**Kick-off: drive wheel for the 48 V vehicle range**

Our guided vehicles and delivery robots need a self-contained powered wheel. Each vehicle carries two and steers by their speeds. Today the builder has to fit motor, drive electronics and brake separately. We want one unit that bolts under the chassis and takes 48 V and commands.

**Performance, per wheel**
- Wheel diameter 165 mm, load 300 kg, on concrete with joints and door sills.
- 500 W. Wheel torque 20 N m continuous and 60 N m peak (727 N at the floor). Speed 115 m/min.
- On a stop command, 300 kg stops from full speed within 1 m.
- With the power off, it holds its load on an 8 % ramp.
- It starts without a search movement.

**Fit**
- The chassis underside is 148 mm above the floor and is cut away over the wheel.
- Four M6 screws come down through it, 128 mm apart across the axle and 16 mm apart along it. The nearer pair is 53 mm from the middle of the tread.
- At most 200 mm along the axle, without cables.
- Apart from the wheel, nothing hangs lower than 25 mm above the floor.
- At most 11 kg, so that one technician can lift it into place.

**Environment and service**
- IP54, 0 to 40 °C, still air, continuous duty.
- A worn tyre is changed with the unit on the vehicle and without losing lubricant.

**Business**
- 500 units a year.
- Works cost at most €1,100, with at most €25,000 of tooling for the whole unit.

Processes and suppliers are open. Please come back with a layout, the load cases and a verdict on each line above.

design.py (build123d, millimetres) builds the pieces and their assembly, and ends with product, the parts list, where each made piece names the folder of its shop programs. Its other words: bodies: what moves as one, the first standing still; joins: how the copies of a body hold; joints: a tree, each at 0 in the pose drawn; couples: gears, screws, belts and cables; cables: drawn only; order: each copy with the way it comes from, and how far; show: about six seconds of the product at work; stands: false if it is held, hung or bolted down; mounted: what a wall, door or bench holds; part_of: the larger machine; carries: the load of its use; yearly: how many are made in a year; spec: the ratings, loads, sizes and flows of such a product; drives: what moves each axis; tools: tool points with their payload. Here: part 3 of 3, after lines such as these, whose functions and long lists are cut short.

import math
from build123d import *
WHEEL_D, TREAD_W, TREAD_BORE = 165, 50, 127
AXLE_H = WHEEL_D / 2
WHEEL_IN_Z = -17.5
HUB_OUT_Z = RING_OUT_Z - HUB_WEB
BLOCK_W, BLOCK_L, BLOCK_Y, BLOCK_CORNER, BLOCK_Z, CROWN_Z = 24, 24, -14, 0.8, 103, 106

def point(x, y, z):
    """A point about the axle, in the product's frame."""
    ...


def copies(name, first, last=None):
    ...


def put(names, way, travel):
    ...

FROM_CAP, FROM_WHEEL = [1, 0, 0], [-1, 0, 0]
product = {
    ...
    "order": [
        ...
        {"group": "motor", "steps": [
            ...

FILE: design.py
            {"group": "cable outlet", "steps": [
                {"put": ["Cable block-1"]}, put("Cable clamp-1", FROM_WHEEL, 15), put("Cable seal-1", FROM_WHEEL, 15), put("Cable clamp-2", FROM_WHEEL, 15)]},
            put("@cable outlet", FROM_CAP, 15),
            put(copies("Block screw", 4), FROM_CAP, 20)]},
        put("@motor", FROM_CAP, 65),  # on the guide dowels; the ring gear is turned until the teeth fall in, seen through the carrier's cover
        put(copies("Flange screw", 4), FROM_CAP, 115),
        {"group": "hub lid", "steps": [{"put": ["Hub cover-1"]}, put("Cover O-ring-1", FROM_CAP, 10)]},
        put("@hub lid", FROM_WHEEL, 15),  # after a third of the gear room is filled with grease
        {"group": "tyre", "steps": [{"put": ["Hub-1"]}, put("Tread-1", FROM_WHEEL, 60)]},
        put("@tyre", FROM_WHEEL, 60),
        put(copies("Hub screw", 8), FROM_WHEEL, 20),
        *[step for name, side, first in (("Left bracket-1", -1, 1), ("Right bracket-1", 1, 3)) for step in (
            put(copies("Dowel", first, first + 1), [0, side, 0], 40),
            put(name, [0, side, 0], 35),
            put(copies("Bracket screw", first, first + 1), [0, side, 0], 45))],
        *[put(f"Warning sign-{k}", [0, side, 0], 20) for k, side in ((1, -1), (2, 1))],
    ],
    "show": [
        {"move": {"wheel": 360}, "seconds": 2},
        {"move": {"wheel": 1080}, "seconds": 2, "steady": True},
        {"move": {"wheel": 720}, "seconds": 2},
    ],
    "tools": [{"on": "Tread-1", "at": point(0, 0, WHEEL_IN_Z - TREAD_W / 2), "payload_kg": 300}],
    "stands": False,
    "mounted": ["Left bracket-1", "Right bracket-1"],
    "part_of": "guided vehicle",
    "carries": [{"on": ["Tread-1"], "newtons": 2943, "way": [0, 0, 1]}],  # 300 kg a wheel
    "spec": {
        "grams": 9000,
        "size": [CROWN_Z - HUB_OUT_Z, WHEEL_D, WHEEL_D],
        "volts": 48,
        "watts": 500,
        "ip": 54,
        "loads": [{"joint": "wheel", "newton_metres": 60}, {"on": "Tread-1", "newtons": 727, "way": [0, 1, 0], "at": point(0, -AXLE_H, WHEEL_IN_Z - TREAD_W / 2)}],  # peak torque, and its pull at the floor
    },
}
